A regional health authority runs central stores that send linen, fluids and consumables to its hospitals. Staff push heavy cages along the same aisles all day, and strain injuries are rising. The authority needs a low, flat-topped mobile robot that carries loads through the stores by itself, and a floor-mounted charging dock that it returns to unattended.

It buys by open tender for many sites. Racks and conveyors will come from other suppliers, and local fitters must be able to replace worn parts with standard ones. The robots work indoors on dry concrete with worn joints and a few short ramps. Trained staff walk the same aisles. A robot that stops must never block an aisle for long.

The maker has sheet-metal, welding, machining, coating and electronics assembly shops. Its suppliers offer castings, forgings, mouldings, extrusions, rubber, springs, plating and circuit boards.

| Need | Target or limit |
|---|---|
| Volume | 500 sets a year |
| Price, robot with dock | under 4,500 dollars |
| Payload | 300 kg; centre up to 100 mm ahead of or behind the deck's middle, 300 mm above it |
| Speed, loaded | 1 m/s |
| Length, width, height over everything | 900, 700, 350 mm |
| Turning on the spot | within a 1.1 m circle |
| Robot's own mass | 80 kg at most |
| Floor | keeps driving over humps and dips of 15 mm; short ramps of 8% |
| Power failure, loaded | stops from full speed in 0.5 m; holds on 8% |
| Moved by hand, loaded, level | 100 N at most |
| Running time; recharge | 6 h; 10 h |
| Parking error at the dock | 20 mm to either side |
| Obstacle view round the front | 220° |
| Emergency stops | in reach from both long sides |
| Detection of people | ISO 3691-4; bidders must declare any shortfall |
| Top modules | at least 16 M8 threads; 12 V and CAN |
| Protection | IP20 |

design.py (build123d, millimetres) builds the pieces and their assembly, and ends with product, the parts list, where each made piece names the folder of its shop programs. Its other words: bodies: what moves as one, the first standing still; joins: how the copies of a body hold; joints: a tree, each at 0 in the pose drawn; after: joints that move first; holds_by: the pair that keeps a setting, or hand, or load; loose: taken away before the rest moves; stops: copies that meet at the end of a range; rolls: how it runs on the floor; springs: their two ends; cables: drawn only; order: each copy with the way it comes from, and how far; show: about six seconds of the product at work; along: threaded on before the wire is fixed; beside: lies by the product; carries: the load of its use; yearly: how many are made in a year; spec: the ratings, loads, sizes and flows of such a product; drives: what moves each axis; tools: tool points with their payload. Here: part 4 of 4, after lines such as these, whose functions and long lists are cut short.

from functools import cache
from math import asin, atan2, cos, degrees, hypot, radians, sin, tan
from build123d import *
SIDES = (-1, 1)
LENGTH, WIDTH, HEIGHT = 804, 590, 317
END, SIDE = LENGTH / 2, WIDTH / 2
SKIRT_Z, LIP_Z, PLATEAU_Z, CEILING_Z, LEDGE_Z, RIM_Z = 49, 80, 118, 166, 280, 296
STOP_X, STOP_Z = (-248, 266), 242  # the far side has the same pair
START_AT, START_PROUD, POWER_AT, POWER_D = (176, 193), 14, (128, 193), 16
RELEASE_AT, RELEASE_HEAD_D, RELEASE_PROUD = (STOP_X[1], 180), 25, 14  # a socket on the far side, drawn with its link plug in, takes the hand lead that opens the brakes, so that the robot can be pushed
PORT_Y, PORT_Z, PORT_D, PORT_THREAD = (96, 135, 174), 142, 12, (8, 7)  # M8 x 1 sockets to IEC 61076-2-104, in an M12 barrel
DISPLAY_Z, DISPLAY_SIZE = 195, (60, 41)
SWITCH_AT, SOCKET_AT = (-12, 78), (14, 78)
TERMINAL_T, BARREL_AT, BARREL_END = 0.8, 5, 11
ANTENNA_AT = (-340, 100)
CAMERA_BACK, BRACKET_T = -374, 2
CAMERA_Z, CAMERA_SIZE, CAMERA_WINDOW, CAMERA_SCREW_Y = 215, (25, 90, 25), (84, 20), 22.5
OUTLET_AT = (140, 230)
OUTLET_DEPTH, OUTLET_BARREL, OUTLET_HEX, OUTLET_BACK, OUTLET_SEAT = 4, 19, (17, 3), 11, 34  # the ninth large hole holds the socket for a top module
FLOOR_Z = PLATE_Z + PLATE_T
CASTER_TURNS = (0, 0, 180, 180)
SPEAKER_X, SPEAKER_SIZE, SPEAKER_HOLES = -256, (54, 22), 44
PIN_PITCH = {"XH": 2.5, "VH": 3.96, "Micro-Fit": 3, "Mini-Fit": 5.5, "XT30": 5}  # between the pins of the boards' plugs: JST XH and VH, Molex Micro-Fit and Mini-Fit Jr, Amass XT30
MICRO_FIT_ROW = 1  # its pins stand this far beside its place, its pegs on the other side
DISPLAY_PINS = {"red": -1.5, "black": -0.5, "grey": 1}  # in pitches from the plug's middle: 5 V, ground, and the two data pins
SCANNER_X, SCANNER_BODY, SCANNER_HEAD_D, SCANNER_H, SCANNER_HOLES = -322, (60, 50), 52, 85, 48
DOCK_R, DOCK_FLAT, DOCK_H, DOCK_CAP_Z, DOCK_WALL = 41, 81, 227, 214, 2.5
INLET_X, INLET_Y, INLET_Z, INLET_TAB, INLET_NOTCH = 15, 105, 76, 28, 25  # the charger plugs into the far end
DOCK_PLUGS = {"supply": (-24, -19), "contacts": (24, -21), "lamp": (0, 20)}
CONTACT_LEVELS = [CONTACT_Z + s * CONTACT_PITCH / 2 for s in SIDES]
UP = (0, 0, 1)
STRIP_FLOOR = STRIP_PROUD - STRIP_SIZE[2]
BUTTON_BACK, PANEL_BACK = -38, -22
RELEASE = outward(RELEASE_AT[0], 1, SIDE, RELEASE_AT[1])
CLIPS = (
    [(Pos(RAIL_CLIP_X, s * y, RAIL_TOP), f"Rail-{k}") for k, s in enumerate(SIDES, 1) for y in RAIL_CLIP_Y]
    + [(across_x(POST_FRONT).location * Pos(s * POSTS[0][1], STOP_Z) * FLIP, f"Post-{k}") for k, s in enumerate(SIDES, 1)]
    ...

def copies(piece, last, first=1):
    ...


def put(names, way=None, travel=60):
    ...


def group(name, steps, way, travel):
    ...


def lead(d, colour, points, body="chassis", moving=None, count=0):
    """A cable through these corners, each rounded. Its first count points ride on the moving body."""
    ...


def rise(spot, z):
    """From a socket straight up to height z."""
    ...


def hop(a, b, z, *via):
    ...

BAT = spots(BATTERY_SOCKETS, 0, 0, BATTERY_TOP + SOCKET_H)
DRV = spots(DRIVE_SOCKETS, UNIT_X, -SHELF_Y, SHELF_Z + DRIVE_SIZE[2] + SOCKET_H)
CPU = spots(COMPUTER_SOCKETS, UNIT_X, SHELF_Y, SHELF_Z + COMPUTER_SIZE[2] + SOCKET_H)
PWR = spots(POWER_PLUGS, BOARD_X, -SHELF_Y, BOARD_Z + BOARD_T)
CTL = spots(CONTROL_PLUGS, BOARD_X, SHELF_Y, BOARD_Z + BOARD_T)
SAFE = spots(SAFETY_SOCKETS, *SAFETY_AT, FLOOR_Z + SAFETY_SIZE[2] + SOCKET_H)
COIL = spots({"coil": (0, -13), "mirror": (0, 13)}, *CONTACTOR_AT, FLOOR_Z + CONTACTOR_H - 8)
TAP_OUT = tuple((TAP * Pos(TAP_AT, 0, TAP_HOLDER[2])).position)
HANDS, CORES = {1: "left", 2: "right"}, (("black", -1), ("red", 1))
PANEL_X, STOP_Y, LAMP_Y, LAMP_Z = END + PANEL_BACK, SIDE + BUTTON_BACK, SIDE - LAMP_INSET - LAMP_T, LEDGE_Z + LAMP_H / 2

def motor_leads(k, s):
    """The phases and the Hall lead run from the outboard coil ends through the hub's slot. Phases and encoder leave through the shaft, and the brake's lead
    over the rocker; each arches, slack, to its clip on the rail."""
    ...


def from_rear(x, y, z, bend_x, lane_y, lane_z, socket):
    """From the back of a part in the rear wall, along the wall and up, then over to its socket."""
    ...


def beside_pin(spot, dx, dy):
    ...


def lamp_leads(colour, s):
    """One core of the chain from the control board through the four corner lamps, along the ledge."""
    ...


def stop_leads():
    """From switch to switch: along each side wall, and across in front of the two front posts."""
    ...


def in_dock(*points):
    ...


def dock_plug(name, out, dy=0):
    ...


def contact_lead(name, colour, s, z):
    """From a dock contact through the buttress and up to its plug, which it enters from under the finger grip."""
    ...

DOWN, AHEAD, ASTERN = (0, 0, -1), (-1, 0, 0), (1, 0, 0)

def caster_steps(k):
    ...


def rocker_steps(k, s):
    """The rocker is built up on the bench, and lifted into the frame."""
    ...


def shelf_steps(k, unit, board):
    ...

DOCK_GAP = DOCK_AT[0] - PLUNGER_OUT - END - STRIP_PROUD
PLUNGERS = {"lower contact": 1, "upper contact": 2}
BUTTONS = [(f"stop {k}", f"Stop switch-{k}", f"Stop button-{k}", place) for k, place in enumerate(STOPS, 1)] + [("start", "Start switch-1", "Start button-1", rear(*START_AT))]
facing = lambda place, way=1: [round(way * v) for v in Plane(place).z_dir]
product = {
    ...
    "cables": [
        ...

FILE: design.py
        *[lead(3, colour, [(END + STRIP_FLOOR - BARREL_END, BARREL_AT, z), (x, BARREL_AT, z), *from_rear(x, BARREL_AT, 164, x, -126 + 4 * s, 235 + 2 * s, beside_pin(PWR["strips"], MICRO_FIT_ROW, -PIN_PITCH["Micro-Fit"] / 2 * s))[1:]])
          for (colour, s), z, x in zip(CORES, CONTACT_LEVELS, (369, 375))],
        lead(4, "black", [(PANEL_X, *SOCKET_AT), (356, *SOCKET_AT), (356, SOCKET_AT[0], 170), (330, -130, 170), (330, -130, 204), *rise(PWR["socket"], 204)[::-1]]),
        lead(5, "black", [(RELEASE_AT[0] - 5, STOP_Y, RELEASE_AT[1]), (RELEASE_AT[0] - 5, 216, RELEASE_AT[1]), (218, 184, RELEASE_AT[1]), (218, 130, 227), (218, -210, 227), *rise(PWR["release"], 227)[::-1]]),
        lead(4, "yellow", [(STOP_X[1] + 5, y, z) for y, z in ((STOP_Y, STOP_Z), (228, STOP_Z), (228, RELEASE_AT[1]), (STOP_Y, RELEASE_AT[1]))]),
        lead(3, "blue", hop(beside_pin(PWR["contactor"], -PIN_PITCH["XH"] / 2, 0), COIL["coil"], 186)),
        lead(2, "red", hop(beside_pin(PWR["contactor"], PIN_PITCH["XH"], 0), TAP_OUT, 196)),
        lead(6, "grey", hop(PWR["link"], CTL["link"], 206, (176, -72), (176, 72))),
        lead(4, "red", hop(PWR["computer"], CPU["supply"], 274, (96, -96), (96, 96))),
        lead(5, "yellow", hop(PWR["safety"], SAFE["board"], 214)),
        lead(4, "yellow", hop(SAFE["drive"], DRV["stop"], 242)),
        lead(3, "yellow", hop(SAFE["feedback"], COIL["mirror"], 198, (280, 0))),
        lead(3, "yellow", [*rise(SAFE["reset"], 220), (328, -170, 220), (328, START_AT[0], 220), (346, *START_AT), (END + BUTTON_BACK, *START_AT)]),
        lead(4, "yellow", [*rise(SAFE["stops"], 204), (STOP_X[1] + 5, -228, 218), (STOP_X[1] + 5, -228, STOP_Z), (STOP_X[1] + 5, -STOP_Y, STOP_Z)]),
        *stop_leads(), *motor_leads(1, -1), *motor_leads(2, 1),
        lead(4, "purple", hop(CTL["CAN"], DRV["CAN"], 268)),
        lead(3, "grey", hop(BAT["data"], CTL["battery"], 252)),
        lead(3, "grey", hop(CTL["serial"], CPU["serial"], 230)),
        # The loop in this lead lets the deck be raised to unplug it
        lead(4, "purple", [*rise(CTL["module"], 200), (222, CTL["module"][1], 200), (222, OUTLET_AT[1], 266), *rise((*OUTLET_AT, RIM_Z - OUTLET_BACK), 266)[::-1]]),
        *[lead(2.5, colour, from_rear(PANEL_X, 0, DISPLAY_Z + 3 * s, 358, 110, DISPLAY_Z + 3 * s, beside_pin(CTL["display"], 0, PIN_PITCH["XH"] * DISPLAY_PINS[colour]))) for colour, s in (*CORES, ("grey", 0))],
        lead(3, "grey", from_rear(PANEL_X, *POWER_AT, 362, *POWER_AT, CTL["power"])),
        *[lead(4, "blue", from_rear(PANEL_X, y, PORT_Z, 366, lane, 240 + 8 * k, CPU[f"port {3 - k}"])) for k, (y, lane) in enumerate(zip(PORT_Y, (*PORT_Y[:2], 148)))],
        *[cable for colour, s in CORES for cable in lamp_leads(colour, s)],
        # The loops in the scanner's two leads let it down through its hatch
        lead(5, "blue", [(SCANNER_X, SCANNER_BODY[0] / 2, 100), (SCANNER_X, 48, 100), (-240, 48, 100), (-240, -40, 100), (-240, -40, 256), *rise(CPU["scanner"], 256)[::-1]]),
        lead(3, "yellow", [(SCANNER_X, -SCANNER_BODY[0] / 2, 100), (SCANNER_X, -48, 100), (-232, -48, 100), (-232, -48, 128), (-232, 30, 128), (-232, 30, 240), *rise(DRV["field"], 240)[::-1]]),
        lead(3, "black", hop((SPEAKER_X + 4, 8, FLOOR_Z + SPEAKER_SIZE[1]), CPU["speaker"], 266, (-165, 8))),
        lead(4, "black", [(CAMERA_BACK - 12, CAMERA_SIZE[1] / 2, CAMERA_Z), (CAMERA_BACK - 12, 66, CAMERA_Z), (-320, 122, 232), *rise(CPU["camera"], 232)[::-1]]),
        lead(3, "black", hop((*ANTENNA_AT, CEILING_Z - PANEL_BACK), CPU["antenna"], 251)),
        lead(4, "black", in_dock((INLET_X, INLET_Y + PANEL_BACK, INLET_Z), (INLET_X, 76, INLET_Z), (28, 56, INLET_Z), (28, DOCK_PLUGS["supply"][0], INLET_Z), *dock_plug("supply", 28)[::-1]), "dock"),
        *[contact_lead(name, colour, s, z) for name, (colour, s), z in zip(PLUNGERS, CORES, CONTACT_LEVELS)],
        *[lead(1.2, colour, in_dock(*dock_plug("lamp", 22, 1.25 * s), (22, 1.25 * s, DOCK_H - 7), (0, 1.25 * s, DOCK_H - 7)), "dock") for colour, s in CORES],
    ],
    "order": [
        put("Base plate-1"), put(copies("Strap nut", 4) + copies("Floor nut", 10), DOWN, 20), put(copies("Caster pad", 2), UP),
        put(copies("Rail", 2), UP), put(copies("Cross member", 2), UP), put(copies("Outrigger", 4), UP), put(copies("Pivot lug", 2), UP, 80),
        put(copies("Stop beam", 2) + copies("Shelf beam", 2) + copies("Wheel arch", 2), UP),
        put(copies("Post", 6) + copies("Corner post", 2), UP), put("Rear beam-1", ASTERN), put(copies("Block prop", 2), ASTERN, 20), put(copies("Post cap", 8), UP, 20),
        put(copies("Cable clip", 4), UP, 10), put(copies("Cable clip", 6, 5), AHEAD, 10),
        *caster_steps(1), *caster_steps(2), *rocker_steps(1, -1), *rocker_steps(2, 1),
        put("Pivot shaft-1", (0, -1, 0), 480), put(copies("Pivot set screw", 2), ASTERN, 20),
        *[put(f"Pivot shim-{k}", (0, s, 0), 10) for k, s in enumerate(SIDES, 1)],
        put(copies("Pivot washer", 2), DOWN, 40), *[put(f"Pivot screw-{k}", (0, s, 0), 30) for k, s in enumerate(SIDES, 1)],
        put("Speaker-1", UP), put(copies("Speaker screw", 4), UP),
        *group("scanner", [put("Scanner plate-1"), put("Laser scanner-1", UP), put(copies("Scanner screw", 4), DOWN, 20)], DOWN, 100), put(copies("Hatch screw", 4), DOWN, 20),
        put(["Contactor-1", "Main fuse-1", "Safety relay-1"], UP, 230), put(copies("Switchgear screw", 6), UP), put("Tap fuse-1", UP, 20), put(copies("Stud nut", 4), UP, 20),
        put(["Battery mat-1", *copies("Bay pad", 2)], UP, 230), put("Battery-1", UP, 230),
        *group("strap", [put("Battery strap-1"), put(copies("Strap pad", 2), DOWN, 20)], UP, 230), put(copies("Strap screw", 4), UP),
        *shelf_steps(1, "Servo drive-1", "Power board-1"), *shelf_steps(2, "Computer-1", "Control board-1"),

        *group("shell", [
            put("Shell wrap-1"), put(copies("Block stud", 2), ASTERN, 25), put("Lip skirt-1", DOWN, 40),
            *[step for k in range(1, 7) for step in group(f"tab {k}", [put(f"Shell tab-{k}"), put(f"Shell stud-{k}", UP, 25)], DOWN, 40)],
            put("Slot wall-1", AHEAD, 360), put("Lip-1", AHEAD, 360),
            *group("ceiling", [put("Slot ceiling-1"), put("Camera bracket-1", UP)], UP, 130), put(copies("Stop plate", 4), UP, 80),
            *group("ledge", [put("Ledge-1"), put(["Side band-1", "Side band-2", "Front band-1", "Rear band-1"], UP, 20)], UP, 20),
            *[put(f"Cable clip-{k}", facing(place), 60) for k, (place, _) in enumerate(CLIPS[6:], 7)],
            put(copies("Slot post", 2), AHEAD, 100), put(copies("Slot post screw", 2), UP, 20), put(copies("Slot post screw", 4, 3), DOWN, 20),
            put("Antenna-1", DOWN, 25), put("Socket nut-4", UP, 30),
            {"put": ["Depth camera-1"], "path": [[0, 0, 30], [70, 0, 0], [0, 0, 80]]}, put(copies("Camera screw", 2), ASTERN, 20),
            *group("contacts", [put("Contact block-1"), put(copies("Contact strip", 2), ASTERN, 20), put(copies("Strip screw", 4), AHEAD, 20),
                                put(copies("Ring terminal", 2), AHEAD, 20), put(copies("Terminal screw", 2), AHEAD, 20)], AHEAD, 60),
            put(copies("Block nut", 2), AHEAD),
            put(["Power button-1", "Charging socket-1", "Display-1", "Main switch-1", "Bond screw-1", *copies("Data socket", 3)], ASTERN, 30),
            put([*copies("Panel nut", 2), *copies("Socket nut", 3), "Bond nut-1"], AHEAD),
            *[step for k, (_, body, head, place) in enumerate(BUTTONS, 1) for step in (put([body, head], facing(place)), put(f"Button nut-{k}", facing(place, -1)))],
            put("Brake release socket-1", facing(RELEASE)), put("Button nut-6", facing(RELEASE, -1)),
        ], UP, 260),
        put(copies("Shell washer", 6), DOWN, 20), put(copies("Shell nut", 6), DOWN, 20),
        put(copies("Front lamp", 2) + copies("Rear lamp", 2), UP, 20), put(copies("Front lens", 2) + copies("Rear lens", 2), UP, 20),
        *group("deck", [put("Deck-1"), put("Module socket-1", DOWN, 30)], UP, 60), put(copies("Deck screw", 8), UP, 40),
        *group("dock", [
            put("Dock base-1"), put("Dock buttress-1", UP, 20),
            *group("dock guide", [
                put("Dock guide-1"), put(copies("Contact spring", 4), AHEAD), put(copies("Dock contact", 2), AHEAD), put(copies("Contact screw", 4), ASTERN, 40),
                put(copies("Ring terminal", 4, 3), ASTERN, 40), put(copies("Terminal screw", 4, 3), ASTERN, 40), put(copies("Bobbin", 4), ASTERN, 20),
            ], AHEAD, 70), put(copies("Bobbin nut", 4), ASTERN, 20),
            *group("dock chassis", [
                put("Dock chassis-1"), put(copies("Dock standoff", 4), AHEAD, 20), put("Charging socket-2", (0, 1, 0), 30), put("Panel nut-3", (0, -1, 0), 30),
                *group("dock cap", [put("Dock cap-1"), put("Dock lamp-1", DOWN, 20)], UP, 20), put(copies("Dock cap screw", 2), DOWN, 20),
            ], UP, 150), put(copies("Dock base screw", 2), UP, 20),
            put("Dock board-1", ASTERN, 20), put(copies("Dock board screw", 4), ASTERN, 20),
            put("Dock front-1", AHEAD, 70), put("Dock back-1", ASTERN, 60), put(copies("Dock screw", 4), ASTERN, 50),
        ], UP, 100),
    ],
    "show": [
        {"move": {"roll": 80, "dock distance": 80, "caster swivel 3": -180, "caster swivel 4": -180}, "seconds": 0.6},
        {"move": {"roll": 580, "dock distance": 580}, "seconds": 1.8},
        {"move": {"roll": 500, "dock distance": 500, **{f"caster swivel {k}": 180 - turn for k, turn in enumerate(CASTER_TURNS, 1)}}, "seconds": 0.8},
        {"move": {"roll": -DOCK_GAP, "dock distance": -DOCK_GAP}, "seconds": 2.2},
        {"move": {"roll": -DOCK_GAP - 5, "dock distance": -DOCK_GAP - 5, "lower contact": 5, "upper contact": 5}, "seconds": 0.6},
    ],
    "spec": {"size": [None, None, HEIGHT], "grams": 67500, "mates": [["Deck-1", "M8"]], "volts": 38.4, "watts": 160, "ip": 20, "run_hours": 6},
}
